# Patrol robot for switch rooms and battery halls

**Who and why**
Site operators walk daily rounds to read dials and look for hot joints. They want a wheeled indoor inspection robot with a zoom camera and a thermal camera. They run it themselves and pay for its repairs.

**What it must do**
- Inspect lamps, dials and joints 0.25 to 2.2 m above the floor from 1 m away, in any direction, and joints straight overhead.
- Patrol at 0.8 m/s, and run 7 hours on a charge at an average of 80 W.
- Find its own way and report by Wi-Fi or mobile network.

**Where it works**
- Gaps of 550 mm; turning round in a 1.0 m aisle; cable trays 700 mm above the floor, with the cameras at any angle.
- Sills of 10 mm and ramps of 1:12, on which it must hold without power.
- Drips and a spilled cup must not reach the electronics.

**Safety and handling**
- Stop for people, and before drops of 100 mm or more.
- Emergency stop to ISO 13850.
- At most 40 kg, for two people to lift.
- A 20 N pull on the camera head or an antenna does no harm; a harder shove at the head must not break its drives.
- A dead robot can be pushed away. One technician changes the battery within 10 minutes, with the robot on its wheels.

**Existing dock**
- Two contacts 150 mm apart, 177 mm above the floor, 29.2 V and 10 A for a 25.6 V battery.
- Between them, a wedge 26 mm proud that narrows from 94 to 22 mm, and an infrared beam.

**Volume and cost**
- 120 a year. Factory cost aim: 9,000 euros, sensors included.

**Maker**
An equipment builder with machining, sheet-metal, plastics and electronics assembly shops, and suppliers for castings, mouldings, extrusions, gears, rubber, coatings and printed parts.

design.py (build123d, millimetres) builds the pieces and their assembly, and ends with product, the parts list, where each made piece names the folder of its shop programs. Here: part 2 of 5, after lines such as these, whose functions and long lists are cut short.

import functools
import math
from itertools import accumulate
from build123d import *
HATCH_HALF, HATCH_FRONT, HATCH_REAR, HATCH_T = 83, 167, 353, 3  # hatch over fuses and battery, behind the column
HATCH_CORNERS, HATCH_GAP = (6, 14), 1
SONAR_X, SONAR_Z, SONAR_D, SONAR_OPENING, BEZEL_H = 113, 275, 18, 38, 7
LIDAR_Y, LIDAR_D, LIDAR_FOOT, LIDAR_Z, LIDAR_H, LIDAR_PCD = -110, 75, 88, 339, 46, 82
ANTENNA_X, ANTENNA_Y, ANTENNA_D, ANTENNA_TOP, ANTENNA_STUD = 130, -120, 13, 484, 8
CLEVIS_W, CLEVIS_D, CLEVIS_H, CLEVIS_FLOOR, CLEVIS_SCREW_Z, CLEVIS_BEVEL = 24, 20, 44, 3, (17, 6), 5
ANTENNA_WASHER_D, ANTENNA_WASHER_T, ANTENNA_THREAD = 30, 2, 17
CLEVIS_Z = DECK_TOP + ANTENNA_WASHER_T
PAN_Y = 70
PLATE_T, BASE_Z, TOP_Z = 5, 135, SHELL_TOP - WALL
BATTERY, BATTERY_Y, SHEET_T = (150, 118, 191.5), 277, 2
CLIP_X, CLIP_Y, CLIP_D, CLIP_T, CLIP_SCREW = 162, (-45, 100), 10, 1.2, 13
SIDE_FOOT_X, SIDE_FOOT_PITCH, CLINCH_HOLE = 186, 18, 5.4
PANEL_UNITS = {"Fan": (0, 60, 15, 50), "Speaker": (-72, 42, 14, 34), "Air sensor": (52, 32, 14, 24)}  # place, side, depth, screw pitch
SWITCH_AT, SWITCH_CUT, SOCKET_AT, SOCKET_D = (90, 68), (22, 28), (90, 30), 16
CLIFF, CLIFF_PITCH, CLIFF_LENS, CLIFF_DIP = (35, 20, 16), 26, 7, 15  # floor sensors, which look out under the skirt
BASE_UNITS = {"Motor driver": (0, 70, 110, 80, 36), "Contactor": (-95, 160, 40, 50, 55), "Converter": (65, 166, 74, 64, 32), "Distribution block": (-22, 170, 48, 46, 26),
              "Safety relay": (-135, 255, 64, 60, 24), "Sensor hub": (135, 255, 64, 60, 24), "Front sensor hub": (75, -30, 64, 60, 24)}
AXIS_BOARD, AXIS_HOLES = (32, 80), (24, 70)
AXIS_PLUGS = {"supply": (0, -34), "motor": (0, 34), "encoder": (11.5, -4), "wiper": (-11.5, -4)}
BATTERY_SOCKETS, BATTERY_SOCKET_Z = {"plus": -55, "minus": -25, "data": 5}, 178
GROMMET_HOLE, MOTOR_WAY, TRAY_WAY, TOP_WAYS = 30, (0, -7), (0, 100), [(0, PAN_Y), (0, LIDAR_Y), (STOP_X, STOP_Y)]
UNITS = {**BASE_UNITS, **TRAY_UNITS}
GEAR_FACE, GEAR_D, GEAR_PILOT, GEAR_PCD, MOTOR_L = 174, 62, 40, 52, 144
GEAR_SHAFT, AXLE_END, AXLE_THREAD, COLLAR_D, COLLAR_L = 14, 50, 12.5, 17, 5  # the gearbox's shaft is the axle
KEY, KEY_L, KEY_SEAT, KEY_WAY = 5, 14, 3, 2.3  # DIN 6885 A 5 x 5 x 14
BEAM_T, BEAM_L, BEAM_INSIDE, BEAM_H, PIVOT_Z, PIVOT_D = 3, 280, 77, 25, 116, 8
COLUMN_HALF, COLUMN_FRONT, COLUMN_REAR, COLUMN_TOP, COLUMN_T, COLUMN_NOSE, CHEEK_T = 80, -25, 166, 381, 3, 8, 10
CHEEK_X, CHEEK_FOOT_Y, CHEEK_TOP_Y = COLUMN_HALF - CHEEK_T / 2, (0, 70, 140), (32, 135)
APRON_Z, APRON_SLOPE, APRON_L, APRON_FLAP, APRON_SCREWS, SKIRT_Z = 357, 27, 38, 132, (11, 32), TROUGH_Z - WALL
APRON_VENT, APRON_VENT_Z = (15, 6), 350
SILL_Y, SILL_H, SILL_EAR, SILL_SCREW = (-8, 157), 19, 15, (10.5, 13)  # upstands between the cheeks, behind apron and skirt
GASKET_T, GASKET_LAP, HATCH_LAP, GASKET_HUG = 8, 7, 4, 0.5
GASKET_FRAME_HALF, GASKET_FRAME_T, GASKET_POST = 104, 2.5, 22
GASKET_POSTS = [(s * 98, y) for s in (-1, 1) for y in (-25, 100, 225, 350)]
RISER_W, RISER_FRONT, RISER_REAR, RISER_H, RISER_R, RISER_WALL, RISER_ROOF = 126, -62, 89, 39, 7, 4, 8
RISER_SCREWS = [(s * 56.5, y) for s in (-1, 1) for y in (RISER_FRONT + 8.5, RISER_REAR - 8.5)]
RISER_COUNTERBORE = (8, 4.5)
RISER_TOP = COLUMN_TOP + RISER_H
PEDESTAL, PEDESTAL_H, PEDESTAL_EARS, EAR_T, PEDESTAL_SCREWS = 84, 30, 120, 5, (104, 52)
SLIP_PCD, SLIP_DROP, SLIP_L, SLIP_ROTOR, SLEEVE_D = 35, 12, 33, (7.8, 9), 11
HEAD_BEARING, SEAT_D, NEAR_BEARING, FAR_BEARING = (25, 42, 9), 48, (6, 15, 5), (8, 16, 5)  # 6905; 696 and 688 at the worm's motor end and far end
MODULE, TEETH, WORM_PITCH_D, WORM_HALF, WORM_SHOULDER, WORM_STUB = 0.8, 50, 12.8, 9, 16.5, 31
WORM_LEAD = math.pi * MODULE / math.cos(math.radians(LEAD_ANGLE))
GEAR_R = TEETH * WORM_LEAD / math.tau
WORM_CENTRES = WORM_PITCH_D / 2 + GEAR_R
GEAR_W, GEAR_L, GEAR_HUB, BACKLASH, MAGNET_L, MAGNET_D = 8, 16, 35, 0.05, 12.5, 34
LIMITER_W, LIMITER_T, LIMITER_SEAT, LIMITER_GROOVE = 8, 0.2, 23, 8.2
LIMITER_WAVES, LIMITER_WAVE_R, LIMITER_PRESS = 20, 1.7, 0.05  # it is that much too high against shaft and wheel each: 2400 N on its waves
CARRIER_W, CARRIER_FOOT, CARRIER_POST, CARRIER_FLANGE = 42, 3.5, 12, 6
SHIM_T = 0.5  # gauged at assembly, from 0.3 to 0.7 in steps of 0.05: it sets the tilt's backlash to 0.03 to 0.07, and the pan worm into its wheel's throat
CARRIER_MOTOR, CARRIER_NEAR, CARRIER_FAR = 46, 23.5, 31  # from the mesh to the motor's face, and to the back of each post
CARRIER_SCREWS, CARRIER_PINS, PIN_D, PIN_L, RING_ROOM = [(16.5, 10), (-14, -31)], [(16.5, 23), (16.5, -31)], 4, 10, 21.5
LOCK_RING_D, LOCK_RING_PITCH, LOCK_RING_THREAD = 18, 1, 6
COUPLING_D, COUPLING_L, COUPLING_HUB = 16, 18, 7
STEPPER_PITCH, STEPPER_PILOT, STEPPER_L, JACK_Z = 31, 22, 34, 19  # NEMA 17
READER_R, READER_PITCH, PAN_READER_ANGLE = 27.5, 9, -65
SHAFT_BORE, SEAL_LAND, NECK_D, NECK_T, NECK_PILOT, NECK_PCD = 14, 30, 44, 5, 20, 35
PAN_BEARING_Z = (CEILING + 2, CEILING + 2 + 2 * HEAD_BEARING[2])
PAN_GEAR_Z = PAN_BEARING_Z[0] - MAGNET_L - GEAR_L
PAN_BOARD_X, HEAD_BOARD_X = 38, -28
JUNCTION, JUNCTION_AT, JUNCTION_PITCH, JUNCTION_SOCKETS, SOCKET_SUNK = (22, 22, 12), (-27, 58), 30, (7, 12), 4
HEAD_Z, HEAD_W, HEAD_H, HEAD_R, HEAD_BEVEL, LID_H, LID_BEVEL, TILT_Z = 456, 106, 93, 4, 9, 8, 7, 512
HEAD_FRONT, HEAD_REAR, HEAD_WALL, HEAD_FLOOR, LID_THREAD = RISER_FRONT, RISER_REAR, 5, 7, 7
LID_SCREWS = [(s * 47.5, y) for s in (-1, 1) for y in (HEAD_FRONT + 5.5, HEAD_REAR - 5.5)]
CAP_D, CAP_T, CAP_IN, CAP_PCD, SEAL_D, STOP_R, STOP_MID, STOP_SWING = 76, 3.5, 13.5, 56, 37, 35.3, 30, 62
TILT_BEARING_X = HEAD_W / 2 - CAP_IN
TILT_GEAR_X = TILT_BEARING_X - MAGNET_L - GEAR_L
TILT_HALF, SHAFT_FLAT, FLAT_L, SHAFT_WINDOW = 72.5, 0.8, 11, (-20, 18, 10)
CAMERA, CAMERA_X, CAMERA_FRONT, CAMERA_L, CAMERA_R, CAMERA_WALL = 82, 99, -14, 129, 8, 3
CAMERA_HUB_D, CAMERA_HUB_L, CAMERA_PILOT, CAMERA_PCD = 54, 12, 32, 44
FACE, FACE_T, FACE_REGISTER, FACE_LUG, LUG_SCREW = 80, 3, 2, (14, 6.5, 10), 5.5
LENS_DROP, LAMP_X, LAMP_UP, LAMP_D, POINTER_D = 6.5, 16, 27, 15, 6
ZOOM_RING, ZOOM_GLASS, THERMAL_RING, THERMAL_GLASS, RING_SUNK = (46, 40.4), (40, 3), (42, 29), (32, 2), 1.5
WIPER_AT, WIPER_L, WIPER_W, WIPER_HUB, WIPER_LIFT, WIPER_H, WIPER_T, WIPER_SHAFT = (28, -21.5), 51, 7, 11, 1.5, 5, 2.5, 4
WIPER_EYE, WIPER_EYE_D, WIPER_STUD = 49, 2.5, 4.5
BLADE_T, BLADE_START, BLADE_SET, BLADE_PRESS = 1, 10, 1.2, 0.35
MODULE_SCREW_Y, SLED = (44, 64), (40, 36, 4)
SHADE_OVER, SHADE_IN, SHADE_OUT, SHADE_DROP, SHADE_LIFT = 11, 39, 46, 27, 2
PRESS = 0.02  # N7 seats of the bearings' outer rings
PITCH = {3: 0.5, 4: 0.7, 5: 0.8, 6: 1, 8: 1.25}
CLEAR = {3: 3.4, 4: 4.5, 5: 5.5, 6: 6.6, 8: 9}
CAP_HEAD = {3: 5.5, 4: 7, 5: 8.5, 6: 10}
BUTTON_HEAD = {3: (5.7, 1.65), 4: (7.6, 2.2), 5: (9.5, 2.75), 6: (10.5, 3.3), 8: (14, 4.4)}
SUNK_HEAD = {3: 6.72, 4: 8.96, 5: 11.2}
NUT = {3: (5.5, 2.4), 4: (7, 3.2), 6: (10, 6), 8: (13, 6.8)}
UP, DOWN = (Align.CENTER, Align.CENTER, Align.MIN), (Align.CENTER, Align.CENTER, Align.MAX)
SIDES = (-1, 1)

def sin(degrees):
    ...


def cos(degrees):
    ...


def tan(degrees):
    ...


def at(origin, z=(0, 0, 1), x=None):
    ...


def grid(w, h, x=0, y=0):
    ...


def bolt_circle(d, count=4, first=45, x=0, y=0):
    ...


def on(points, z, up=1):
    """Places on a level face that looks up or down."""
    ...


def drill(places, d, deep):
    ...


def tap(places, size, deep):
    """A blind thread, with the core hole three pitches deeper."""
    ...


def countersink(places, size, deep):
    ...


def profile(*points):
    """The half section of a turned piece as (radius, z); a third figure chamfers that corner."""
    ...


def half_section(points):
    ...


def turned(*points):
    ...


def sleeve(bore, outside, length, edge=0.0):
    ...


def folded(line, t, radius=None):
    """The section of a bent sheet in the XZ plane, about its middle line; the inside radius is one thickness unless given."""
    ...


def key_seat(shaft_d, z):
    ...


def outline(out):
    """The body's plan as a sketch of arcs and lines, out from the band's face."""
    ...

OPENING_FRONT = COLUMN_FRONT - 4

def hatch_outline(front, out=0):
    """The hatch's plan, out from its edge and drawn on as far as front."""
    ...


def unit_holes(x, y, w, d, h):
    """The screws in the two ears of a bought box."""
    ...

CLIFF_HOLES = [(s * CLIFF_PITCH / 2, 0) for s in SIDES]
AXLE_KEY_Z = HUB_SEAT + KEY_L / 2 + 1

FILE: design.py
# ================================================================ column
def on_apron(run, lift=0.0):
    """A point (y, z) up the apron's slope from its front corner, lifted off its middle line."""
    return COLUMN_FRONT + SHEET_T / 2 + run * cos(APRON_SLOPE) - lift * sin(APRON_SLOPE), APRON_Z + run * sin(APRON_SLOPE) + lift * cos(APRON_SLOPE)


CHEEK_TOP, SLOPE_NORMAL = COLUMN_TOP - COLUMN_T, (-sin(APRON_SLOPE), 0, cos(APRON_SLOPE))
CHEEK_THREADS = {5: [at((y, 0, TOP_Z), (0, 0, -1)) for y in CHEEK_FOOT_Y] + [Pos(y, 0, CHEEK_TOP) for y in CHEEK_TOP_Y],
                 3: [at((y, 0, z), SLOPE_NORMAL, (0, 1, 0)) for run in APRON_SCREWS for y, z in [on_apron(run, -SHEET_T / 2)]]}
CHEEK_SILL_THREADS = [at((y - SILL_SCREW[0], CHEEK_T / 2, SKIRT_Z + SILL_SCREW[1]), (0, 1, 0)) for y in SILL_Y]
CHEEK_FRONT, CHEEK_REAR = on_apron(0, -SHEET_T / 2)[0], COLUMN_REAR - 2 * COLUMN_T - 1


def make_column_cheek():
    """x runs along the robot's y."""
    low, high = on_apron(0, -SHEET_T / 2), on_apron(APRON_L + 1.5, -SHEET_T / 2)
    with BuildPart() as cheek:
        with BuildSketch(Plane.XZ):
            Polygon((CHEEK_FRONT, TOP_Z), (CHEEK_REAR, TOP_Z), (CHEEK_REAR, CHEEK_TOP), (high[0], CHEEK_TOP), high, low, align=None)
        extrude(amount=CHEEK_T / 2, both=True)
        for size, places in CHEEK_THREADS.items():
            tap(places, size, 2 * size + 1)
        drill(CHEEK_SILL_THREADS, 4, CHEEK_T)
    return cheek.part


SILL_HALF = COLUMN_HALF - CHEEK_T
SILL_LINE = [(s * (SILL_HALF - SHEET_T / 2), z) for s, z in ((-1, SILL_EAR), (-1, 0), (1, 0), (1, SILL_EAR))]
SILL_HOLES = [at((s * (SILL_HALF - SHEET_T), SILL_SCREW[1] - SILL_H / 2, SILL_SCREW[0]), (-s, 0, 0)) for s in SIDES]


def make_column_sill():
    """It stands on its edge, pressed into the gasket, with its ears to the front."""
    with BuildPart() as sill:
        extrude(folded(SILL_LINE, SHEET_T), amount=SILL_H / 2, both=True)
        drill(SILL_HOLES, CLEAR[4], SHEET_T)
    return sill.part


def gasket_openings(play):
    """One way inside the column, with play round its cheeks, and one under the hatch."""
    with BuildSketch(mode=Mode.PRIVATE) as cuts:
        with Locations(*[(s * CHEEK_X, (CHEEK_FRONT + CHEEK_REAR) / 2) for s in SIDES]):
            Rectangle(CHEEK_T + 2 * play, CHEEK_REAR - CHEEK_FRONT + 2 * play)
        with Locations((0, sum(SILL_Y) / 2)):
            Rectangle(2 * CHEEK_X, SILL_Y[1] - SILL_Y[0] - 2 * GASKET_LAP)
        add(hatch_outline(HATCH_FRONT + HATCH_LAP, -HATCH_LAP))
    return cuts.sketch


def make_gasket_frame():
    with BuildPart() as frame:
        with BuildSketch():
            with Locations((0, OPENING_FRONT - GASKET_LAP)):
                RectangleRounded(2 * GASKET_FRAME_HALF, HATCH_REAR + HATCH_GAP - OPENING_FRONT + 2 * GASKET_LAP, 6, align=(Align.CENTER, Align.MIN))
            add(gasket_openings(0.5), mode=Mode.SUBTRACT)
        extrude(amount=-GASKET_FRAME_T)
        drill(on(GASKET_POSTS, 0), CLEAR[4], GASKET_FRAME_T)
    return frame.part


def make_deck_gasket():
    with BuildPart() as gasket:
        with BuildSketch():
            add(hatch_outline(OPENING_FRONT - GASKET_LAP, HATCH_GAP + GASKET_LAP))
            add(gasket_openings(-GASKET_HUG), mode=Mode.SUBTRACT)
        extrude(amount=GASKET_T)
    return gasket.part


APRON_LINE = [(on_apron(0)[0], SKIRT_Z), on_apron(0), on_apron(APRON_L)]
APRON_HOLES = [at((y, s * CHEEK_X, z), SLOPE_NORMAL, (0, 1, 0)) for s in SIDES for run in APRON_SCREWS for y, z in [on_apron(run, SHEET_T / 2)]]


def make_column_apron():
    with BuildPart() as apron:
        extrude(folded(APRON_LINE, SHEET_T), amount=COLUMN_HALF, both=True)
        y, z = on_apron(5)
        with Locations(*[Location((y, s * (APRON_FLAP / 2 + 10), z), (0, -APRON_SLOPE, 0)) for s in SIDES]):  # the flap hangs between the cheeks
            Box(80, 20, 120, align=(Align.MAX, Align.CENTER, Align.CENTER), mode=Mode.SUBTRACT)
        drill(APRON_HOLES, CLEAR[3], SHEET_T)
        with BuildSketch(Plane.YZ.offset(COLUMN_FRONT)):  # microphone slot
            with Locations((-APRON_FLAP / 2, APRON_VENT_Z)):
                RectangleRounded(2 * APRON_VENT[0], APRON_VENT[1], 1)
        extrude(amount=SHEET_T, mode=Mode.SUBTRACT)
    return apron.part


COLUMN_LINE = [(COLUMN_NOSE - PAN_Y, -COLUMN_T / 2), (COLUMN_REAR - PAN_Y - COLUMN_T / 2, -COLUMN_T / 2), (COLUMN_REAR - PAN_Y - COLUMN_T / 2, SKIRT_Z - COLUMN_TOP)]
CHEEK_TOPS = [(s * CHEEK_X, y - PAN_Y) for s in SIDES for y in CHEEK_TOP_Y]
SLIP_SCREWS, SLIP_Z = bolt_circle(SLIP_PCD, 3, 60), CHEEK_TOP - SLIP_DROP
PAN_WAY, PAN_WAY_D = (PAN_BOARD_X, AXIS_PLUGS["supply"][1]), 16


def across(points):
    """Points of the robot's plan, on a sheet whose x runs along the robot's y."""
    return [(y, -x) for x, y in points]


def make_column_top():
    with BuildPart() as top:
        extrude(folded(COLUMN_LINE, COLUMN_T), amount=COLUMN_HALF, both=True)
        drill(on(across(CHEEK_TOPS), 0), CLEAR[5], COLUMN_T)
        drill(on(across(RISER_SCREWS), 0), CLINCH_HOLE, COLUMN_T)
        drill(on(across(SLIP_SCREWS), 0), 3, COLUMN_T)
        drill([Pos()], SLEEVE_D + 3, COLUMN_T)
        with BuildSketch():  # room for the pan motor and the worm's posts, and a way for the leads
            for start, end, width in ((CARRIER_MOTOR - CARRIER_FLANGE - 3, CARRIER_MOTOR + STEPPER_L, CARRIER_W), (WORM_SHOULDER, CARRIER_MOTOR, 2 * CARRIER_POST), (-CARRIER_FAR, -WORM_SHOULDER, 2 * CARRIER_POST)):
                with Locations(((start + end) / 2, WORM_CENTRES)):
                    RectangleRounded(end - start + 4, width + 4, 1.5)
            with Locations(*across([PAN_WAY])):
                Circle(PAN_WAY_D / 2)
        extrude(amount=-COLUMN_T, mode=Mode.SUBTRACT)
    return top.part


def reader_holes(angle):
    return [(READER_R * cos(angle) - s * READER_PITCH / 2 * sin(angle), READER_R * sin(angle) + s * READER_PITCH / 2 * cos(angle)) for s in SIDES]


RISER_THREADS = {6: grid(*PEDESTAL_SCREWS), 4: [(-WORM_CENTRES - x, -z) for x, z in CARRIER_SCREWS], 3: grid(*AXIS_HOLES, PAN_BOARD_X) + reader_holes(PAN_READER_ANGLE)}
RISER_PINS = [(-WORM_CENTRES - x, -z) for x, z in CARRIER_PINS[:1]]  # the pan worm's carrier swings on one dowel,
JACK = at((-RISER_W / 2, CARRIER_MOTOR - CARRIER_FLANGE / 2, JACK_Z), (-1, 0, 0))  # and this screw sets it into mesh, to 0.05 of backlash
HEAD_MID, HEAD_L = (HEAD_FRONT + HEAD_REAR) / 2, HEAD_REAR - HEAD_FRONT


def make_pan_housing():
    with BuildPart() as housing:
        with BuildSketch():
            with Locations((0, HEAD_MID)):
                RectangleRounded(RISER_W, HEAD_L, RISER_R)
        extrude(amount=RISER_H)
        with BuildSketch() as room:  # cut corners leave metal for the screws
            with Locations((0, HEAD_MID)):
                Rectangle(RISER_W - 2 * RISER_WALL, HEAD_L - 2 * RISER_WALL)
            chamfer(room.vertices(), 13)
            fillet(room.vertices(), 8.5)
        extrude(amount=RISER_H - RISER_ROOF, mode=Mode.SUBTRACT)
        drill([Pos(0, 0, RISER_H)], SEAT_D, RISER_ROOF)
        chamfer(housing.edges().group_by(Axis.Z)[-1].filter_by(GeomType.CIRCLE).filter_by(lambda e: e.radius == SEAT_D / 2), 0.6)
        for size, points in RISER_THREADS.items():
            drill(on(points, RISER_H), size, RISER_ROOF)
        drill(on(RISER_PINS, RISER_H), PIN_D, RISER_ROOF)
        drill([JACK], 4, RISER_WALL)
        drill(on(RISER_SCREWS, RISER_H), CLEAR[4], RISER_H)
        drill(on(RISER_SCREWS, RISER_H), *RISER_COUNTERBORE)
    return housing.part


HEAD_SEAT, HEAD_SEAT_LEAD = HEAD_BEARING[1] - PRESS, 0.6
BORE_CLIP_T, CLIP_GROOVE = 1.75, (44.5, 1.85)  # DIN 472 42 x 1.75
# the upper pan bearing carries the head between two circlips; the bore runs through, so that an anvil reaches its inner ring from below
PEDESTAL_CLIPS = [PAN_BEARING_Z[1] - RISER_TOP + z for z in (-BORE_CLIP_T, HEAD_BEARING[2] + 0.1)]


def make_pan_base():
    with BuildPart() as base:
        with BuildSketch():
            RectangleRounded(PEDESTAL_EARS, PEDESTAL, 5)
        extrude(amount=EAR_T)
        with BuildSketch():
            RectangleRounded(PEDESTAL, PEDESTAL, 3)
        extrude(amount=PEDESTAL_H)
        Cylinder(SEAT_D / 2 - 0.02, RISER_ROOF, align=DOWN)
        chamfer(base.edges().group_by(Axis.Z)[0], 0.5)
        drill([Pos(0, 0, PEDESTAL_H)], HEAD_SEAT, PEDESTAL_H + RISER_ROOF)
        chamfer(base.edges().filter_by(GeomType.CIRCLE).filter_by(lambda e: abs(e.radius - HEAD_SEAT / 2) < 0.001), HEAD_SEAT_LEAD)
        drill([Pos(0, 0, z + CLIP_GROOVE[1]) for z in PEDESTAL_CLIPS], *CLIP_GROOVE)
        drill(on(grid(*PEDESTAL_SCREWS), EAR_T), CLEAR[6], EAR_T)
    return base.part


# ================================================================ pan and tilt drives
SHAFT_R = HEAD_BEARING[0] / 2
PAN_SHOULDER, PAN_GROOVE = PAN_BEARING_Z[1] + HEAD_BEARING[2] - HEAD_Z, PAN_GEAR_Z - HEAD_Z
PAN_END, SLIP_SEAT = PAN_GROOVE - 3.5, SLEEVE_D - 0.5
PAN_LIMITER, TILT_LIMITER = ([start + (GEAR_L + s * LIMITER_GROOVE) / 2 for s in SIDES] for start in (PAN_GROOVE, TILT_GEAR_X))


def limiter_groove(start, end):
    return (SHAFT_R, start), (LIMITER_SEAT / 2, start), (LIMITER_SEAT / 2, end), (SHAFT_R, end)


PAN_CLIP = (23.9, 1.3)  # groove for DIN 471 25 x 1.2
PAN_SHAFT = profile((SLIP_SEAT / 2, PAN_END, 0.4), (SHAFT_R, PAN_END, 0.6), (SHAFT_R, PAN_GROOVE - PAN_CLIP[1]), (PAN_CLIP[0] / 2, PAN_GROOVE - PAN_CLIP[1]), (PAN_CLIP[0] / 2, PAN_GROOVE), (SHAFT_R, PAN_GROOVE),
                    *limiter_groove(*PAN_LIMITER), (SHAFT_R, PAN_SHOULDER), (SEAL_LAND / 2, PAN_SHOULDER, 0.8), (SEAL_LAND / 2, -NECK_T), (NECK_D / 2, -NECK_T, 0.4), (NECK_D / 2, 0, 0.4),
                    (NECK_PILOT / 2 - 0.02, 0), (NECK_PILOT / 2 - 0.02, 3, 0.5), (SHAFT_BORE / 2, 3, 0.8), (SHAFT_BORE / 2, PAN_END + 7), (SLIP_SEAT / 2, PAN_END + 7))


def make_pan_shaft():
    with BuildPart() as shaft:
        revolve(half_section(PAN_SHAFT), Axis.Z)
        drill(on(bolt_circle(NECK_PCD), 0), 4, NECK_T)
    return shaft.part


BEARING_SPACER = sleeve(HEAD_BEARING[0] + 0.1, SEAL_LAND, HEAD_BEARING[2], 0.3)  # between the pan bearings' inner rings


def make_bearing_spacer():
    with BuildPart() as spacer:
        revolve(half_section(BEARING_SPACER), Axis.Z)
    return spacer.part


TILT_SHAFT = profile((SHAFT_BORE / 2, -TILT_HALF, 0.8), (SHAFT_R, -TILT_HALF, 0.8), (SHAFT_R, -TILT_BEARING_X), (14.5, -TILT_BEARING_X, 0.3), (14.5, TILT_GEAR_X, 0.3),
                     (SHAFT_R, TILT_GEAR_X), *limiter_groove(*TILT_LIMITER), (SHAFT_R, TILT_HALF, 0.8), (SHAFT_BORE / 2, TILT_HALF, 0.8))


def make_tilt_shaft():
    with BuildPart() as shaft:
        revolve(half_section(TILT_SHAFT), Axis.Z)
        with BuildSketch(Plane.YZ):  # the camera cables come in here
            with Locations((0, SHAFT_WINDOW[0])):
                SlotOverall(*SHAFT_WINDOW[1:], rotation=90)
        extrude(amount=2 * SHAFT_R, mode=Mode.SUBTRACT)
        with Locations(*[(SHAFT_R, 0, s * TILT_HALF) for s in SIDES]):  # flats for the hubs' set screws
            Box(2 * SHAFT_FLAT, 2 * SHAFT_R, 2 * FLAT_L, mode=Mode.SUBTRACT)
    return shaft.part


WORM_R, WORM_ROOT = WORM_PITCH_D / 2 + MODULE, WORM_PITCH_D / 2 - 1.25 * MODULE
WORM_SEATS = WORM_SHOULDER + FAR_BEARING[2]  # to the back of each bearing
WORM_END, WORM_GAP = WORM_SEATS - 0.3, WORM_LEAD / 2 - 2.5 * MODULE * tan(20)
NEAR_NECK, FAR_NECK = NEAR_BEARING[0] / 2 + 1, FAR_BEARING[0] / 2 + 1


def worm_blank(stock=0.0):
    """With stock, the journals are left that much over for grinding."""
    near, far = NEAR_BEARING[0] / 2 + stock, FAR_BEARING[0] / 2 + stock
    return profile((0, -WORM_STUB), (near, -WORM_STUB, 0.4), (near, -WORM_SHOULDER), (NEAR_NECK, -WORM_SHOULDER), (NEAR_NECK, -WORM_HALF, 0.8), (WORM_R, -WORM_HALF), (WORM_R, WORM_HALF),
                   (FAR_NECK, WORM_HALF), (FAR_NECK, WORM_SHOULDER), (far, WORM_SHOULDER), (far, WORM_END, 0.4), (0, WORM_END))


@functools.cache
def make_worm():
    """Single start, right hand, 20 degree flanks."""
    flank = (WORM_R + 0.2 - WORM_ROOT) * tan(20)
    with BuildPart(mode=Mode.PRIVATE) as turn:
        with BuildLine():
            Helix(WORM_LEAD, WORM_LEAD, WORM_PITCH_D / 2)
        with BuildSketch(Plane.XZ):
            Polygon((WORM_ROOT, -WORM_GAP / 2), (WORM_R + 0.2, -WORM_GAP / 2 - flank), (WORM_R + 0.2, WORM_GAP / 2 + flank), (WORM_ROOT, WORM_GAP / 2), align=None)
        sweep(is_frenet=True)
    with BuildPart() as worm:
        revolve(half_section(worm_blank()), Axis.Z)
        for k in range(-4, 4):
            add(Pos(0, 0, k * WORM_LEAD) * turn.part, mode=Mode.SUBTRACT)
    return worm.part


def wheel_flank(off, side, u):
    """The point of a wheel's tooth that the worm's flank shapes: off from the wheel's middle plane, u from the worm's axis toward the wheel's."""
    r = math.hypot(u, off)
    along = WORM_LEAD * math.atan2(off, u) / math.tau + side * (WORM_LEAD / 4 - BACKLASH / 2 + (r - WORM_PITCH_D / 2) * tan(20))
    slope = side * tan(20) * u / r - WORM_LEAD * off / math.tau / r ** 2
    touch = (WORM_PITCH_D / 2 - u) / slope
    return Vector(WORM_CENTRES - u, touch, GEAR_W / 2 + off).rotate(Axis.Z, math.degrees((along - touch) / GEAR_R))


def wheel_section(off):
    """The teeth off from the middle plane, where one is centred on the x axis; roots and tips follow the throat."""
    root = WORM_CENTRES - math.sqrt((WORM_R + 0.25 * MODULE) ** 2 - off ** 2)
    tip = GEAR_R + MODULE * (1 + 0.5 * sin(180 * off / GEAR_W) ** 2)

    def flank(side, radius):
        u = WORM_CENTRES - radius
        for _ in range(12):
            u += 0.6 * (math.hypot(*tuple(wheel_flank(off, side, u))[:2]) - radius)
        return wheel_flank(off, side, u)

    flanks, edges = [[flank(side, r) for r in (root, (root + tip) / 2, tip)[::-side]] for side in SIDES], []
    for k in range(TEETH):
        rise, fall, (following, *_) = ([p.rotate(Axis.Z, 360 * n / TEETH) for p in flanks[j]] for n, j in ((k, 0), (k, 1), (k + 1, 0)))
        edges += [Edge.make_spline(rise, parameters=[0, 1, 2]), Edge.make_line(rise[-1], fall[0]), Edge.make_spline(fall, parameters=[0, 1, 2]), Edge.make_line(fall[-1], following)]
    return Wire(edges)


GEAR_BORE, MAGNET_SCREW = 2 * SHAFT_R + 0.03, at((0, MAGNET_D / 2, 3), (0, 1, 0))


@functools.cache
def make_worm_wheel():
    """Throated, so that the worm touches it along a line; the tolerance ring grips and centres its plain bore."""
    with BuildPart() as wheel:
        add(Solid.make_loft([wheel_section(k * GEAR_W / 4) for k in range(-2, 3)]))
        with Locations((0, 0, GEAR_W)):
            Cylinder(GEAR_HUB / 2, GEAR_L - GEAR_W, align=UP)
        drill([Pos(0, 0, GEAR_L)], GEAR_BORE, GEAR_L)
        chamfer(wheel.edges().filter_by(GeomType.CIRCLE).filter_by(lambda e: e.radius < SHAFT_R + 1 or e.center().Z > GEAR_W + 1), 0.4)
    return wheel.part


CARRIER_H = TILT_Z - HEAD_Z - HEAD_FLOOR - SHIM_T - WORM_CENTRES
CARRIER_FLOOR = CARRIER_FOOT - CARRIER_H
CARRIER_HOLES, CARRIER_DOWELS = ([at((x, CARRIER_FLOOR, z), (0, 1, 0)) for x, z in points] for points in (CARRIER_SCREWS, CARRIER_PINS))
CARRIER_POSTS = [(-CARRIER_NEAR, -WORM_SHOULDER), (WORM_SHOULDER, CARRIER_FAR)]
NEAR_BORE, SEAT_LEAD, PIN_SLOT = NEAR_BEARING[1] - 2, 0.3, (PIN_D + 2, PIN_D + 0.02)
LOCK_RING_CORE, LOCK_RING_TAP = LOCK_RING_D - LOCK_RING_PITCH, LOCK_RING_THREAD + 1.5 * LOCK_RING_PITCH
LOCK_RING_DRILL = LOCK_RING_TAP + 1.5 * LOCK_RING_PITCH
# the small bearing and the worm pass freely through the large seat; both seats are H7, so that the locking ring can take up the end float
CARRIER_BORE = profile((0, -CARRIER_NEAR), (NEAR_BORE / 2, -CARRIER_NEAR), (NEAR_BORE / 2, -WORM_SEATS), (NEAR_BEARING[1] / 2, -WORM_SEATS), (NEAR_BEARING[1] / 2, -WORM_SHOULDER - SEAT_LEAD),
                       (NEAR_BEARING[1] / 2 + SEAT_LEAD, -WORM_SHOULDER), (FAR_BEARING[1] / 2, -WORM_SHOULDER), (FAR_BEARING[1] / 2, CARRIER_FAR - LOCK_RING_DRILL - SEAT_LEAD), (LOCK_RING_CORE / 2, CARRIER_FAR - LOCK_RING_DRILL),
                       (LOCK_RING_CORE / 2, CARRIER_FAR - LOCK_RING_TAP), (LOCK_RING_D / 2, CARRIER_FAR - LOCK_RING_TAP), (LOCK_RING_D / 2, CARRIER_FAR), (0, CARRIER_FAR))


def carrier_foot():
    with BuildSketch(mode=Mode.PRIVATE) as foot:
        with Locations((0, -CARRIER_MOTOR)):
            Rectangle(CARRIER_W, CARRIER_MOTOR + CARRIER_FAR, align=(Align.CENTER, Align.MIN))
        with Locations((-WORM_CENTRES, 0)):  # clears the encoder ring, and the wheel on its way in
            Circle(RING_ROOM, mode=Mode.SUBTRACT)
    return foot.sketch


def make_worm_carrier():
    """z is the worm's axis, with the motor at -z; it stands on its foot at -y."""
    with BuildPart() as carrier:
        with BuildSketch(Plane.XZ.offset(CARRIER_H)):
            add(carrier_foot())
            with Locations(CARRIER_PINS[1]):  # a slot for the second dowel
                SlotOverall(*PIN_SLOT, rotation=90, mode=Mode.SUBTRACT)
        extrude(amount=-CARRIER_FOOT)
        with Locations((0, -CARRIER_H, -CARRIER_MOTOR)):
            Box(CARRIER_W, CARRIER_H + CARRIER_W / 2, CARRIER_FLANGE, align=(Align.CENTER, Align.MIN, Align.MIN))
        for start, end in CARRIER_POSTS:
            with Locations((0, -CARRIER_H, start)):
                Box(2 * CARRIER_POST, CARRIER_H + CARRIER_POST, end - start, align=(Align.CENTER, Align.MIN, Align.MIN))
        revolve(half_section(CARRIER_BORE), Axis.Z, mode=Mode.SUBTRACT)
        drill(on([(0, 0)], -CARRIER_MOTOR, -1), STEPPER_PILOT + 0.05, CARRIER_FLANGE)
        drill(on(grid(STEPPER_PITCH, STEPPER_PITCH), -CARRIER_MOTOR, -1), CLEAR[3], CARRIER_FLANGE)
        drill(CARRIER_HOLES, CLEAR[4] + 0.3, CARRIER_FOOT)
        drill(CARRIER_DOWELS[:1], PIN_D, CARRIER_FOOT)
    return carrier.part


def make_mesh_shim():
    with BuildPart() as shim:
        with BuildSketch():
            add(carrier_foot())
            with Locations(*CARRIER_SCREWS, *CARRIER_PINS):
                Circle(CLEAR[4] / 2, mode=Mode.SUBTRACT)
        extrude(amount=SHIM_T)
    return shim.part


# ================================================================ head
CAPS = [at((s * HEAD_W / 2, 0, TILT_Z - HEAD_Z), (s, 0, 0), (0, cos(STOP_MID), -sin(STOP_MID))) for s in SIDES]
CAP_SCREWS = bolt_circle(CAP_PCD, 4, 0)
TILT_READER = at((HEAD_W / 2, 0, TILT_Z - HEAD_Z), (1, 0, 0), (0, -1, 0))
TILT_WORM_X = TILT_GEAR_X + GEAR_W / 2
JUNCTION_HOLES = [(s * JUNCTION_PITCH / 2, 0) for s in SIDES]
FLOOR_THREADS = {4: [(TILT_WORM_X + x, -z) for x, z in CARRIER_SCREWS], 3: grid(*AXIS_HOLES, HEAD_BOARD_X) + [(JUNCTION_AT[0] + x, JUNCTION_AT[1]) for x, _ in JUNCTION_HOLES]}
FLOOR_PINS = [(TILT_WORM_X + x, -z) for x, z in CARRIER_PINS]  # two dowels fix the tilt worm; the cameras' weight keeps its mesh on one flank


def head_block(height, bevel, end):
    """A slice of the head's centre body, bevelled round its bottom (0) or top (-1)."""
    with BuildPart() as block:
        with Locations((0, HEAD_MID, 0)):
            Box(HEAD_W, HEAD_L, height, align=UP)
        chamfer(block.edges().group_by(Axis.Z)[end], bevel)
        with BuildSketch():
            with Locations((0, HEAD_MID)):
                RectangleRounded(HEAD_W, HEAD_L, HEAD_R)
        extrude(amount=height, mode=Mode.INTERSECT)
    return block.part


def make_head_body():
    with BuildPart() as body:
        add(head_block(HEAD_H, HEAD_BEVEL, 0))
        with BuildSketch(Plane.XY.offset(HEAD_FLOOR)):
            with Locations((0, HEAD_MID)):
                RectangleRounded(HEAD_W - 2 * HEAD_WALL, HEAD_L - 2 * HEAD_WALL, 12.5)
        extrude(amount=HEAD_H, mode=Mode.SUBTRACT)
        drill(CAPS, SEAT_D, HEAD_WALL)
        drill([cap * Pos(*p) for cap in CAPS for p in CAP_SCREWS], 3, HEAD_WALL)
        countersink([TILT_READER * Pos(*p) for p in reader_holes(0)], 3, HEAD_WALL)
        drill([Pos(0, 0, HEAD_FLOOR)], NECK_PILOT, HEAD_FLOOR)
        countersink(on(bolt_circle(NECK_PCD), HEAD_FLOOR), 4, HEAD_FLOOR)
        for size, points in FLOOR_THREADS.items():
            drill(on(points, HEAD_FLOOR), size, HEAD_FLOOR)
        drill(on(FLOOR_PINS, HEAD_FLOOR), PIN_D, HEAD_FLOOR)
        tap(on(LID_SCREWS, HEAD_H), 3, LID_THREAD)
    return body.part


LID_SEAT, LID_ROOM = 2.5, 4.5


def make_head_lid():
    with BuildPart() as lid:
        add(head_block(LID_H, LID_BEVEL, -1))
        with BuildSketch():
            with Locations((0, HEAD_MID)):
                RectangleRounded(HEAD_W - 20, HEAD_L - 20, 10.5)
        extrude(amount=LID_ROOM, mode=Mode.SUBTRACT)
        drill(on(LID_SCREWS, LID_H), CLEAR[3], LID_H)
        drill(on(LID_SCREWS, LID_H), 6.5, LID_H - LID_SEAT)
    return lid.part


BEARING_CAP = profile((HEAD_SEAT / 2, -CAP_IN, 0.5), (SEAT_D / 2 - 0.02, -CAP_IN, 0.6), (SEAT_D / 2 - 0.02, 0), (CAP_D / 2, 0), (CAP_D / 2, CAP_T, 0.4), (SEAL_D / 2, CAP_T, 0.5),
                      (SEAL_D / 2, HEAD_BEARING[2] + 0.1 - CAP_IN), (HEAD_SEAT / 2, HEAD_BEARING[2] + 0.1 - CAP_IN))

def stop_notch():
    with BuildSketch(mode=Mode.PRIVATE) as notch:
        with BuildLine(mode=Mode.PRIVATE) as way:
            CenterArc((0, 0), STOP_R + 2, -STOP_SWING, 2 * STOP_SWING)
        SlotArc(way.wire(), 10)
    return notch.sketch


def make_bearing_cap():
    with BuildPart() as cap:
        revolve(half_section(BEARING_CAP), Axis.Z)
        extrude(stop_notch(), amount=CAP_T, dir=(0, 0, 1), mode=Mode.SUBTRACT)  # the tilt stop runs in this notch
        countersink(on(CAP_SCREWS, CAP_T), 3, CAP_T)
    return cap.part


CAMERA_HUB = profile((SHAFT_R + 0.015, -CAMERA_WALL, 0.5), (CAMERA_PILOT / 2 - 0.05, -CAMERA_WALL, 0.4), (CAMERA_PILOT / 2 - 0.05, 0), (CAMERA_HUB_D / 2, 0, 0.4),
                     (CAMERA_HUB_D / 2, CAMERA_HUB_L, 0.4), (SHAFT_R + 0.015, CAMERA_HUB_L, 0.5))
HUB_SET_SCREW = at((CAMERA_HUB_D / 2, 0, CAMERA_HUB_L / 2), (1, 0, 0))


def make_camera_hub():
    with BuildPart() as hub:
        revolve(half_section(CAMERA_HUB), Axis.Z)
        drill(on(bolt_circle(CAMERA_PCD), CAMERA_HUB_L), 3, CAMERA_HUB_L)
        drill([HUB_SET_SCREW], 5, CAMERA_HUB_D / 2 - 5)
    return hub.part


END_SCREW_Y = (LUG_SCREW, CAMERA_L - LUG_SCREW)


def hub_wall(side):
    """The outside of the housing's wall toward the centre body, on the tilt axis; x points to the rear."""
    return at((-side * CAMERA / 2, PAN_Y - CAMERA_FRONT, 0), (-side, 0, 0))


def camera_housing(side):
    with BuildPart() as housing:
        with BuildSketch(Plane.XZ):
            RectangleRounded(CAMERA, CAMERA, CAMERA_R)
            RectangleRounded(CAMERA - 2 * CAMERA_WALL, CAMERA - 2 * CAMERA_WALL, CAMERA_R - CAMERA_WALL, mode=Mode.SUBTRACT)
        extrude(amount=-CAMERA_L)
        drill([hub_wall(side)], CAMERA_PILOT, CAMERA_WALL)
        countersink([hub_wall(side) * Pos(*p) for p in bolt_circle(CAMERA_PCD)], 3, CAMERA_WALL)
        drill([hub_wall(side) * Pos(STOP_R, 0)], 3, CAMERA_WALL)
        drill(on([(0, y) for y in END_SCREW_Y], CAMERA / 2), CLEAR[3], CAMERA_WALL)
        drill(on([(0, y) for y in END_SCREW_Y + MODULE_SCREW_Y], -CAMERA / 2, -1), CLEAR[3], CAMERA_WALL)
    return housing.part


def make_thermal_housing():
    return camera_housing(-1)


def make_zoom_housing():
    return camera_housing(1)


REGISTER = CAMERA - 2 * CAMERA_WALL - 0.4
LUG_THREADS = [at((0, s * REGISTER / 2, -LUG_SCREW), (0, s, 0)) for s in SIDES]
LENS, LAMPS, POINTER = (0, -LENS_DROP), [(s * LAMP_X, LAMP_UP) for s in SIDES], (0, LAMP_UP)
FACE_THICK = FACE_T + FACE_REGISTER


@functools.cache
def make_rear_cap():
    """Also the blank of both faces: a flange, a register in the housing, and a lug for a screw above and below."""
    with BuildPart() as cap:
        with BuildSketch():
            RectangleRounded(FACE, FACE, CAMERA_R - 1)
        extrude(amount=FACE_T)
        with BuildSketch():
            RectangleRounded(REGISTER, REGISTER, CAMERA_R - CAMERA_WALL)
        extrude(amount=-FACE_REGISTER)
        with BuildSketch():
            with Locations(*[(0, s * (REGISTER - FACE_LUG[1]) / 2) for s in SIDES]):
                RectangleRounded(*FACE_LUG[:2], 1.5)
        extrude(amount=-FACE_LUG[2])
        drill(LUG_THREADS, 3, FACE_LUG[1])
    return cap.part


def window_steps(ring_d, glass_d, glass_seat):
    """Diameter and depth of the seats for ring and glass, and of the opening."""
    return (ring_d + 0.3, RING_SUNK), (glass_d + 0.2, glass_seat), (glass_d - 3, FACE_THICK)


THERMAL_STEPS = window_steps(THERMAL_RING[0], THERMAL_GLASS[0], RING_SUNK + THERMAL_GLASS[1])
ZOOM_STEPS = window_steps(ZOOM_RING[0], *ZOOM_GLASS)  # glass and ring lie flush, for the wiper


def make_thermal_face():
    with BuildPart() as face:
        add(make_rear_cap())
        for step in THERMAL_STEPS:
            drill(on([LENS], FACE_T), *step)
        drill(on([POINTER], FACE_T), POINTER_D + 0.1, FACE_THICK)
    return face.part


def make_zoom_face():
    with BuildPart() as face:
        add(make_rear_cap())
        for step in ZOOM_STEPS:
            drill(on([LENS], FACE_T), *step)
        drill(on(LAMPS, FACE_T), LAMP_D + 0.1, FACE_THICK)
        drill(on([WIPER_AT], FACE_T), 8, FACE_THICK)
    return face.part


THERMAL_BEZEL = profile((THERMAL_RING[1] / 2, 0), (THERMAL_RING[0] / 2, 0), (THERMAL_RING[0] / 2, 3, 0.5), (THERMAL_RING[1] / 2 + 3, 3), (THERMAL_RING[1] / 2, 0.6))


def make_thermal_ring():
    with BuildPart() as bezel:
        revolve(half_section(THERMAL_BEZEL), Axis.Z)
    return bezel.part


def make_zoom_ring():
    with BuildPart() as bezel:
        Cylinder(ZOOM_RING[0] / 2, RING_SUNK, align=UP)
        Hole(ZOOM_RING[1] / 2)
    return bezel.part


def make_camera_sled():
    with BuildPart() as sled:
        with BuildSketch():
            RectangleRounded(*SLED[:2], 3)
            with Locations(*[(0, y - sum(MODULE_SCREW_Y) / 2) for y in MODULE_SCREW_Y]):
                SlotOverall(8, CLEAR[4], mode=Mode.SUBTRACT)
        extrude(amount=SLED[2])
    return sled.part


SHADE_LINE = [(-SHADE_IN, 0), (SHADE_OUT, 0), (SHADE_OUT, -SHADE_DROP)]
SHADE_BEND = 5


def make_sunshade():
    with BuildPart() as shade:
        extrude(folded(SHADE_LINE, SHEET_T, SHADE_BEND), amount=CAMERA_L / 2 + SHADE_OVER, both=True)
        fillet(shade.edges().filter_by(Axis.Z).group_by(Axis.X)[0], 6)
        fillet(shade.edges().filter_by(Axis.X).group_by(Axis.Z)[0], 6)
        drill(on([(0, y - CAMERA_L / 2) for y in END_SCREW_Y], SHEET_T / 2), CLEAR[3], SHEET_T)
    return shade.part


WIPER_SCREW = at((0, -WIPER_HUB / 2, WIPER_H / 2), (0, -1, 0))
BLADE_L, BLADE_MID, BLADE_ROOT = WIPER_L - BLADE_START, (WIPER_L + BLADE_START) / 2, WIPER_H - WIPER_T + BLADE_SET


def make_wiper_arm():
    with BuildPart() as arm:
        with BuildSketch(Plane.XY.offset(WIPER_H)):
            SlotCenterPoint((0, WIPER_L / 2), (0, WIPER_L), WIPER_W)
        extrude(amount=-WIPER_T)
        Cylinder(WIPER_HUB / 2, WIPER_H, align=UP)
        with BuildSketch(Plane.XY.offset(WIPER_H)) as root:
            add(arm.faces().sort_by(Axis.Z)[-1].moved(Pos(0, 0, -WIPER_H)))
            fillet(root.vertices().filter_by(lambda v: 1 < v.Y < WIPER_HUB), 3.5)
        extrude(amount=-WIPER_T)
        with BuildSketch(Plane.XY.offset(BLADE_ROOT)):  # groove for the blade
            with Locations((0, BLADE_MID)):
                SlotCenterToCenter(BLADE_L, BLADE_T, rotation=90)
        extrude(amount=-BLADE_SET, mode=Mode.SUBTRACT)
        drill([Pos(0, 0, WIPER_H)], WIPER_SHAFT, WIPER_H)
        drill([Pos(0, WIPER_EYE, WIPER_H)], WIPER_EYE_D, WIPER_T)  # a worn blade is pushed out through this eye
        drill([WIPER_SCREW], 3, WIPER_HUB / 2)
    return arm.part


def make_wiper_blade():
    with BuildPart() as blade:  # drawn unbent: its lip lies over on the face
        Box(BLADE_T, BLADE_L, BLADE_ROOT + WIPER_LIFT + BLADE_PRESS, align=DOWN)
    return blade.part


# ================================================================ bought parts, to their catalogue sizes
def socket_screw(size, *head):
    with BuildPart() as screw:
        revolve(half_section(profile(*head)), Axis.Z)
        with BuildSketch(Plane.XY.offset(head[0][1])):
            RegularPolygon(size / 3, 6, major_radius=False)
        extrude(amount=-size * 0.45, mode=Mode.SUBTRACT)
    return screw.part


def shank(size, length):
    return (size / 2, -length, size / 10), (0, -length)


@functools.cache
def fastener(name):
    """A standard screw, nut, washer or insert by its designation."""
    kind, sizes = name.split()
    size, length = (*map(int, sizes[1:].split("x")), 0)[:2]
    if kind == "ISO4762":
        return socket_screw(size, (0, size), (CAP_HEAD[size] / 2, size, size / 12), (CAP_HEAD[size] / 2, 0), (size / 2, 0), *shank(size, length))
    if kind == "ISO7380":
        d, k = BUTTON_HEAD[size]
        return socket_screw(size, (0, k), (0.26 * d, k), (0.42 * d, 0.62 * k), (d / 2, 0.15 * k), (d / 2, 0), (size / 2, 0), *shank(size, length))
    if kind == "ISO10642":
        return socket_screw(size, (0, 0), (SUNK_HEAD[size] / 2, 0), (size / 2, (size - SUNK_HEAD[size]) / 2), *shank(size, length))
    if kind == "ISO4026":
        return socket_screw(size * 0.75, (0, 0), (size / 2, 0), *shank(size, length))
    if kind == "ISO7089":
        return turned(*sleeve(*{4: (4.3, 9, 0.8), 6: (6.4, 12, 1.6)}[size]))
    if kind == "CLINCH":
        return turned((size / 2, 2), (3.95, 2), (3.95, 0), (CLINCH_HOLE / 2, 0), (CLINCH_HOLE / 2, -0.9), (size / 2, -0.9))
    if kind == "INSERT":
        return turned((size / 2, 0), (size / 2 + 0.5, 0), (size / 2 + 0.5, -length), (size / 2, -length))
    return hexagon(size, NUT[size][0], 7 if kind == "ISO7040" else NUT[size][1])


def hexagon(bore, flats, height):
    with BuildPart() as nut:
        with BuildSketch():
            RegularPolygon(flats / 2, 6, major_radius=False)
            Circle(bore / 2, mode=Mode.SUBTRACT)
        extrude(amount=height)
    return nut.part


def standoff(size, flats, height, stud):
    with BuildPart() as post:
        Cylinder(0.59 * flats, height, align=UP)
        chamfer(post.edges().filter_by(GeomType.CIRCLE), 0.08 * flats)
        with BuildSketch():
            RegularPolygon(flats / 2, 6, major_radius=False, rotation=30)
        extrude(amount=height, mode=Mode.INTERSECT)
        drill([Pos(0, 0, height)], size, min(2 * size, height - 1.5))
        Cylinder(size / 2 - 0.65 * PITCH[size], 1.5 * PITCH[size], align=DOWN)
        with Locations((0, 0, -1.5 * PITCH[size])):
            Cylinder(size / 2, stud - 1.5 * PITCH[size], align=DOWN)
        chamfer(post.edges().group_by(Axis.Z)[0], 0.6 * PITCH[size])
    return post.part


def bearing_rings(bore, outside, width):
    """Inner ring, and outer ring with its balls and seals."""
    inner, outer = (2 * bore + outside) / 6, (bore + 4 * outside) / 10
    return (turned((bore / 2, 0, 0.3), (inner, 0), (inner, width), (bore / 2, width, 0.3)),
            turned((inner + 0.05, 0.3), (outer, 0.3), (outer, 0), (outside / 2, 0, 0.3), (outside / 2, width, 0.3), (outer, width), (outer, width - 0.3), (inner + 0.05, width - 0.3)))


def lip_seal(shaft, outside, width=7):
    return turned((outside / 2, 0), (outside / 2, width), (shaft / 2 + 0.5, width), (shaft / 2, 2), (shaft / 2 + 1.5, 1), (shaft / 2 + 2, width - 1.5), (outside / 2 - 1.5, width - 1.5), (outside / 2 - 1.5, 0))


def circlip(bore, outside, thick):
    with BuildPart() as clip:
        revolve(half_section(sleeve(bore, outside, thick)), Axis.Z, 335)
    return clip.part


def make_torque_limiter():
    """An open ring of spring strip, drawn with its waves at their free height."""
    seat, crest = LIMITER_SEAT / 2 - LIMITER_PRESS, GEAR_BORE / 2 + LIMITER_PRESS
    with BuildPart() as limiter:
        with BuildSketch():
            for less, mode in ((0, Mode.ADD), (LIMITER_T, Mode.SUBTRACT)):
                Circle(seat + LIMITER_T - less, mode=mode)
                with PolarLocations(crest - LIMITER_WAVE_R, LIMITER_WAVES):
                    Circle(LIMITER_WAVE_R - less, mode=mode)
            Rectangle(2 * crest, 2 * LIMITER_WAVE_R, align=(Align.MIN, Align.CENTER), mode=Mode.SUBTRACT)
        extrude(amount=LIMITER_W / 2, both=True)
    return limiter.part


def make_key():
    with BuildPart() as key:
        extrude(key_seat(2 * KEY_SEAT, 0), amount=KEY)
    return key.part


def make_gear_motor():
    with BuildPart() as motor:  # planetary gearbox, brushless motor, and a cap over brake and encoder
        r = GEAR_D / 2
        revolve(half_section(profile((COLLAR_D / 2 + 0.1, 3), (GEAR_PILOT / 2 - 0.02, 3, 0.5), (GEAR_PILOT / 2 - 0.02, 0), (r, 0, 1), (r, -58), (r - 2, -58), (r - 2, -61), (r, -61), (r, -119, 1),
                                     (24, -119), (24, -MOTOR_L, 2), (0, -MOTOR_L), (0, -12), (15.1, -12), (15.1, -5.9), (COLLAR_D / 2 + 0.1, -5.9))), Axis.Z)
        drill(on(bolt_circle(GEAR_PCD), 0), 5, 10)
        with Locations((0, 8, -MOTOR_L)):
            Box(22, 12, 3, align=DOWN)
    return motor.part


def make_gear_motor_shaft():
    with BuildPart() as shaft:
        r = GEAR_SHAFT / 2 - 0.01
        revolve(half_section(profile((0, -11.9), (15, -11.9), (15, -6), (COLLAR_D / 2, -6), (COLLAR_D / 2, COLLAR_L), (r, COLLAR_L), (r, AXLE_END, 0.5), (0, AXLE_END))), Axis.Z)
        extrude(key_seat(GEAR_SHAFT, AXLE_KEY_Z), amount=KEY, mode=Mode.SUBTRACT)
        tap([Pos(0, 0, AXLE_END)], 5, AXLE_THREAD)
    return shaft.part


COUPLING_Z = -WORM_STUB + COUPLING_HUB
COUPLING_SCREWS = [at((-COUPLING_D / 2, 0, COUPLING_Z - z), (-1, 0, 0)) for z in (COUPLING_HUB / 2, COUPLING_L - COUPLING_HUB / 2)]


def make_coupling():
    """In the worm's frame: two hubs, and the sliding disc between them."""
    r, low = COUPLING_D / 2, COUPLING_Z - COUPLING_L
    with BuildPart() as coupling:
        revolve(half_section(profile((NEAR_BEARING[0] / 2 + 0.01, COUPLING_Z, 0.3), (r, COUPLING_Z, 0.4), (r, -WORM_STUB), (r - 0.5, -WORM_STUB), (r - 0.5, low + COUPLING_HUB), (r, low + COUPLING_HUB), (r, low, 0.4),
                                     (2.51, low, 0.3), (2.51, -WORM_STUB), (NEAR_BEARING[0] / 2 + 0.01, -WORM_STUB))), Axis.Z)
        drill(COUPLING_SCREWS, 3, r)
    return coupling.part


def make_locking_ring():
    """In the carrier's frame: its nose bears on the far bearing's outer ring."""
    nose, start = FAR_BEARING[1] / 2 - 0.1, CARRIER_FAR - LOCK_RING_THREAD
    with BuildPart() as ring:
        revolve(half_section(profile((nose - 1.2, WORM_SEATS), (nose, WORM_SEATS, 0.2), (nose, start), (LOCK_RING_D / 2, start, 0.4), (LOCK_RING_D / 2, CARRIER_FAR, 0.4), (0, CARRIER_FAR), (0, start), (nose - 1.2, start))), Axis.Z)
        with BuildSketch(Plane.XY.offset(start)):
            RegularPolygon(4, 6, major_radius=False)
        extrude(amount=LOCK_RING_THREAD, mode=Mode.SUBTRACT)
    return ring.part


def make_encoder_ring():
    with BuildPart() as ring:
        revolve(half_section(profile((SHAFT_R + 0.02, 0), (MAGNET_D / 2, 0), (MAGNET_D / 2, 9.5), (14.5, 9.5), (14.5, MAGNET_L), (SHAFT_R + 0.02, MAGNET_L))), Axis.Z)
        drill([MAGNET_SCREW], 3, MAGNET_D / 2)
    return ring.part


def make_junction():
    with BuildPart() as junction:
        Box(*JUNCTION, align=UP)
        Box(JUNCTION_PITCH + 8, JUNCTION[1], 2, align=UP)
        drill(on(JUNCTION_HOLES, 2), CLEAR[3], 2)
        with Locations(*on(grid(*JUNCTION_SOCKETS), JUNCTION[2])):
            Box(5, 8, SOCKET_SUNK, align=DOWN, mode=Mode.SUBTRACT)
    return junction.part


def make_cliff_sensor():
    """It looks along z; its lead leaves at the top."""
    with BuildPart() as sensor:
        Box(*CLIFF, align=DOWN)
        fillet(sensor.edges().filter_by(Axis.Z), 3)
        drill([Pos(s * (CLIFF_LENS + 1) / 2, 0) for s in SIDES], CLIFF_LENS, 1)
        drill(on(CLIFF_HOLES, 0), 3, 7)
    return sensor.part


def make_pivot_screw():
    return socket_screw(6, (0, 5.5), (6.5, 5.5, 0.5), (6.5, 0), (PIVOT_D / 2 - 0.02, 0), (PIVOT_D / 2 - 0.02, -BEAM_INSIDE - BEAM_T), (3, -BEAM_INSIDE - BEAM_T), *shank(6, BEAM_INSIDE + BEAM_T + 11))


def make_battery():
    with BuildPart() as pack:
        Box(*BATTERY, align=UP)
        fillet(pack.edges().filter_by(Axis.Z), 6)
        chamfer(pack.edges().filter_by(Plane.XY), 2)
        with Locations(*[(x, -BATTERY[1] / 2, BATTERY_SOCKET_Z) for x in BATTERY_SOCKETS.values()]):
            Box(16, 16, 12)
        with Locations((0, 0, BATTERY[2])):  # sunk handle
            Box(72, 64, 26, align=DOWN, mode=Mode.SUBTRACT)
            Box(72, 14, 7, align=DOWN)
    return pack.part


def unit_sockets(name):
    """The mouths of a unit's front and rear row of sockets, left to right; the heavy terminals stand on top."""
    _, _, w, d, h = UNITS[name]
    row = [15 * (k - (w // 16 - 1) / 2) for k in range(w // 16)]
    if name in ("Contactor", "Converter", "Fuse block", "Distribution block"):
        return [[Pos(x, s * d / 4 * (d > 45), h + 3) for x in row] for s in SIDES]
    return [[at((x, s * (d / 2 + 3), round(0.6 * h)), (0, s, 0)) for x in row] for s in SIDES]


def boxed_unit(name):
    """An enclosed unit with two ears; the larger ones are finned."""
    _, _, w, d, h = UNITS[name]
    with BuildPart() as unit:
        Box(w, d, h, align=UP)
        chamfer(unit.edges().group_by(Axis.Z)[-1], 1.5)
        Box(w + 24, d, 3, align=UP)
        drill(on(unit_holes(0, 0, w, d, h), 3), CLEAR[4 if name in BASE_UNITS else 3], 3)
        if w > 100:
            with Locations((0, 0, h)), GridLocations(10, 0, w // 10 - 1, 1):
                Box(5, d, 7, align=DOWN, mode=Mode.SUBTRACT)
        with Locations(*[place for row in unit_sockets(name) for place in row]):
            Box(11, 8, 4, align=DOWN)
    return unit.part


def panel_unit(name):
    _, side, deep, pitch = PANEL_UNITS[name]
    with BuildPart() as unit:
        with BuildSketch():
            RectangleRounded(side, side, 4)
        extrude(amount=-deep)
        drill(on(grid(pitch, pitch), 0), 3, 7.5)
        if name == "Fan":
            drill([Pos()], side - 3, deep - 2)
            drill(on(bolt_circle(side / 1.5, 4, 0), 0), side / 4, deep)
            with Locations((0, 0, -1.5)):
                Cylinder(side / 5, deep - 1.5, align=DOWN)
            with Locations((0, 0, -deep / 2.2)), PolarLocations(side / 3.2, 7):
                Box(side / 3.8, 12, 1, rotation=(35, 0, 0))
        else:
            Cone(side / 8, side / 2 - 3, deep / 3, align=DOWN, mode=Mode.SUBTRACT)
    return unit.part


def make_main_switch():
    with BuildPart() as switch:
        Box(SWITCH_CUT[0] - 0.2, SWITCH_CUT[1] - 0.2, 22, align=DOWN)
        Box(SWITCH_CUT[0] + 3, SWITCH_CUT[1] + 4, 2, align=UP)
        Box(SWITCH_CUT[0] - 4, SWITCH_CUT[1] - 4, 3.5, align=UP)
        with Locations((0, 0, -SHEET_T - 0.1)):  # barbs
            Box(8, SWITCH_CUT[1] + 1, 2, align=DOWN)
    return switch.part


def make_sonar():
    return turned((0, 1), (5.5, 1), (6, 0.3), (7.5, 0.3), (8, 2), (10.5, 2, 0.5), (10.5, 0), (SONAR_D / 2, 0), (SONAR_D / 2, -32), (5, -32), (5, -38), (0, -38))


def make_lidar():
    with BuildPart() as lidar:
        r = LIDAR_D / 2
        revolve(half_section(profile((0, 0), (LIDAR_FOOT / 2, 0), (LIDAR_FOOT / 2, 4), (r + 1.5, 12), (r, 12), (r, LIDAR_H - 7, 1.5), (r - 5, LIDAR_H - 7), (r - 5, LIDAR_H - 5), (0, LIDAR_H - 5))), Axis.Z)
        drill(on(bolt_circle(LIDAR_PCD), 13), 6.4, 9)
        drill(on(bolt_circle(LIDAR_PCD), 4), CLEAR[3], 4)
    return lidar.part


def make_antenna():
    top = ANTENNA_TOP - CLEVIS_Z - CLEVIS_FLOOR
    return turned((0, top), (ANTENNA_D / 2 - 2, top), (ANTENNA_D / 2 - 0.5, top - 0.8), (ANTENNA_D / 2, top - 2.5), (ANTENNA_D / 2, 0), (ANTENNA_STUD / 2, 0), *shank(ANTENNA_STUD, ANTENNA_THREAD))


def make_stop_body():
    return turned((0, 6), (8.1, 6), (8.1, 11), (14, 11, 0.5), (14, 0), (11, 0), (11, -14), (10, -14), (10, -36), (0, -36))


def make_stop_head():
    return turned((0, 10), (8, 10), (8, 15), (13.5, 15), (13.5, 23), (15, 23), (15, 29, 1.2), (0, 29.5))


def make_contact_lug():
    with BuildPart() as lug:
        with BuildSketch():
            Circle(3.5)
            Rectangle(4, 8, align=(Align.CENTER, Align.MIN))
            Circle(1.6, mode=Mode.SUBTRACT)
        extrude(amount=0.6)
    return lug.part


def make_cable_clip():
    with BuildPart() as clip:
        with BuildSketch(Plane.XZ):
            Rectangle(CLIP_SCREW + 5, 2 * CLIP_T, align=(Align.MIN, Align.MIN))
            with Locations((0, CLIP_D / 2 + CLIP_T)):
                Circle(CLIP_D / 2 + CLIP_T)
                Circle(CLIP_D / 2, mode=Mode.SUBTRACT)
        extrude(amount=5, both=True)
        drill([Pos(CLIP_SCREW, 0, 2 * CLIP_T)], 4.4, 2 * CLIP_T)
    return clip.part


def make_shaft_grommet():
    place, length, width = SHAFT_WINDOW
    with BuildPart() as bush:
        for start, end, grow in ((SHAFT_BORE / 2, SHAFT_R + 2, 0), (SHAFT_R + 2, SHAFT_R + 3, 2)):
            with BuildSketch(Plane.YZ.offset(start)), Locations((0, place)):
                SlotOverall(length + grow, width + grow, rotation=90)
                SlotOverall(length - 2, width - 2, rotation=90, mode=Mode.SUBTRACT)
            extrude(amount=end - start)
    return bush.part


def grommet(panel, hole=GROMMET_HOLE):
    r = hole / 2
    return turned((r - 3, 2, 0.8), (r + 2, 2, 0.8), (r + 2, 0), (r, 0), (r, -panel), (1.1 * r, -panel), (1.1 * r, -panel - 2, 1.2), (r - 3, -panel - 2, 0.8))


def make_light_tape():
    with BuildPart() as tape:
        with BuildSketch():
            add(outline(-8))
            add(outline(-16), mode=Mode.SUBTRACT)
        extrude(amount=2)
    return tape.part


def encoder_reader(foot, hole, deep):
    """Read head: a foot on the wall at z = 0, and a nose that faces the magnet ring."""
    with BuildPart() as reader:
        with Locations((READER_R + 0.5, 0, 0)):
            Box(7, 16, foot + 10, align=DOWN)
        with Locations((21.5, 0, -foot - 1)):
            Box(7, 12, 9, align=DOWN)
        drill(on(reader_holes(0), 0), hole, deep)
    return reader.part


def make_slip_ring():
    with BuildPart() as stator:
        revolve(half_section([(4, 0), (22.25, 0), (22.25, -2.5), (11, -2.5), (11, -SLIP_L), (0, -SLIP_L), (0, -6), (4, -6)]), Axis.Z)
        drill(on(SLIP_SCREWS, 0), 5.5, 2.5)
    return stator.part


SLIP_LEADS = HEAD_Z + PAN_END + 8 - SLIP_Z


def make_slip_ring_rotor():
    """With its bundle of leads, as far as the pan shaft's wide bore."""
    return turned((0, -5.9), (SLIP_ROTOR[0] / 2, -5.9), (SLIP_ROTOR[0] / 2, SLIP_ROTOR[1], 0.4), (3, SLIP_ROTOR[1]), (3, SLIP_LEADS), (0, SLIP_LEADS))


MODULE_FOOT = LENS_DROP + CAMERA_WALL + SLED[2] - CAMERA / 2


MODULE_BACK = -sum(MODULE_SCREW_Y) / 2 - SLED[1] / 2
THERMAL_SOCKETS, ZOOM_SOCKETS = [(0, LENS_DROP), (0, 14)], [(0, LENS_DROP + 2), *((x, 17) for x, _ in LAMPS)]


def camera_module(width, height, lens, sockets):
    """Block camera; z is its line of sight, 0 at the housing's front end."""
    with BuildPart() as module:
        with Locations((0, MODULE_FOOT, -sum(MODULE_SCREW_Y) / 2)):
            Box(width, height, SLED[1], align=(Align.CENTER, Align.MIN, Align.CENTER))
        chamfer(module.edges().filter_by(Axis.Z), 2)
        revolve(half_section(profile((0, -6), (lens / 2 - 3, -5), (lens / 2 - 3, -4), (lens / 2, -4, 0.5), (lens / 2, -40), (0, -40))), Axis.Z)
        drill([at((0, MODULE_FOOT, -y), (0, -1, 0)) for y in MODULE_SCREW_Y], 3, 7)
        with Locations(*on(sockets, MODULE_BACK)):  # the leads plug in here, behind the rear cap
            Box(8, 5, SOCKET_SUNK, align=UP, mode=Mode.SUBTRACT)
    return module.part


WIPER_COLLAR = FACE_THICK + WIPER_LIFT
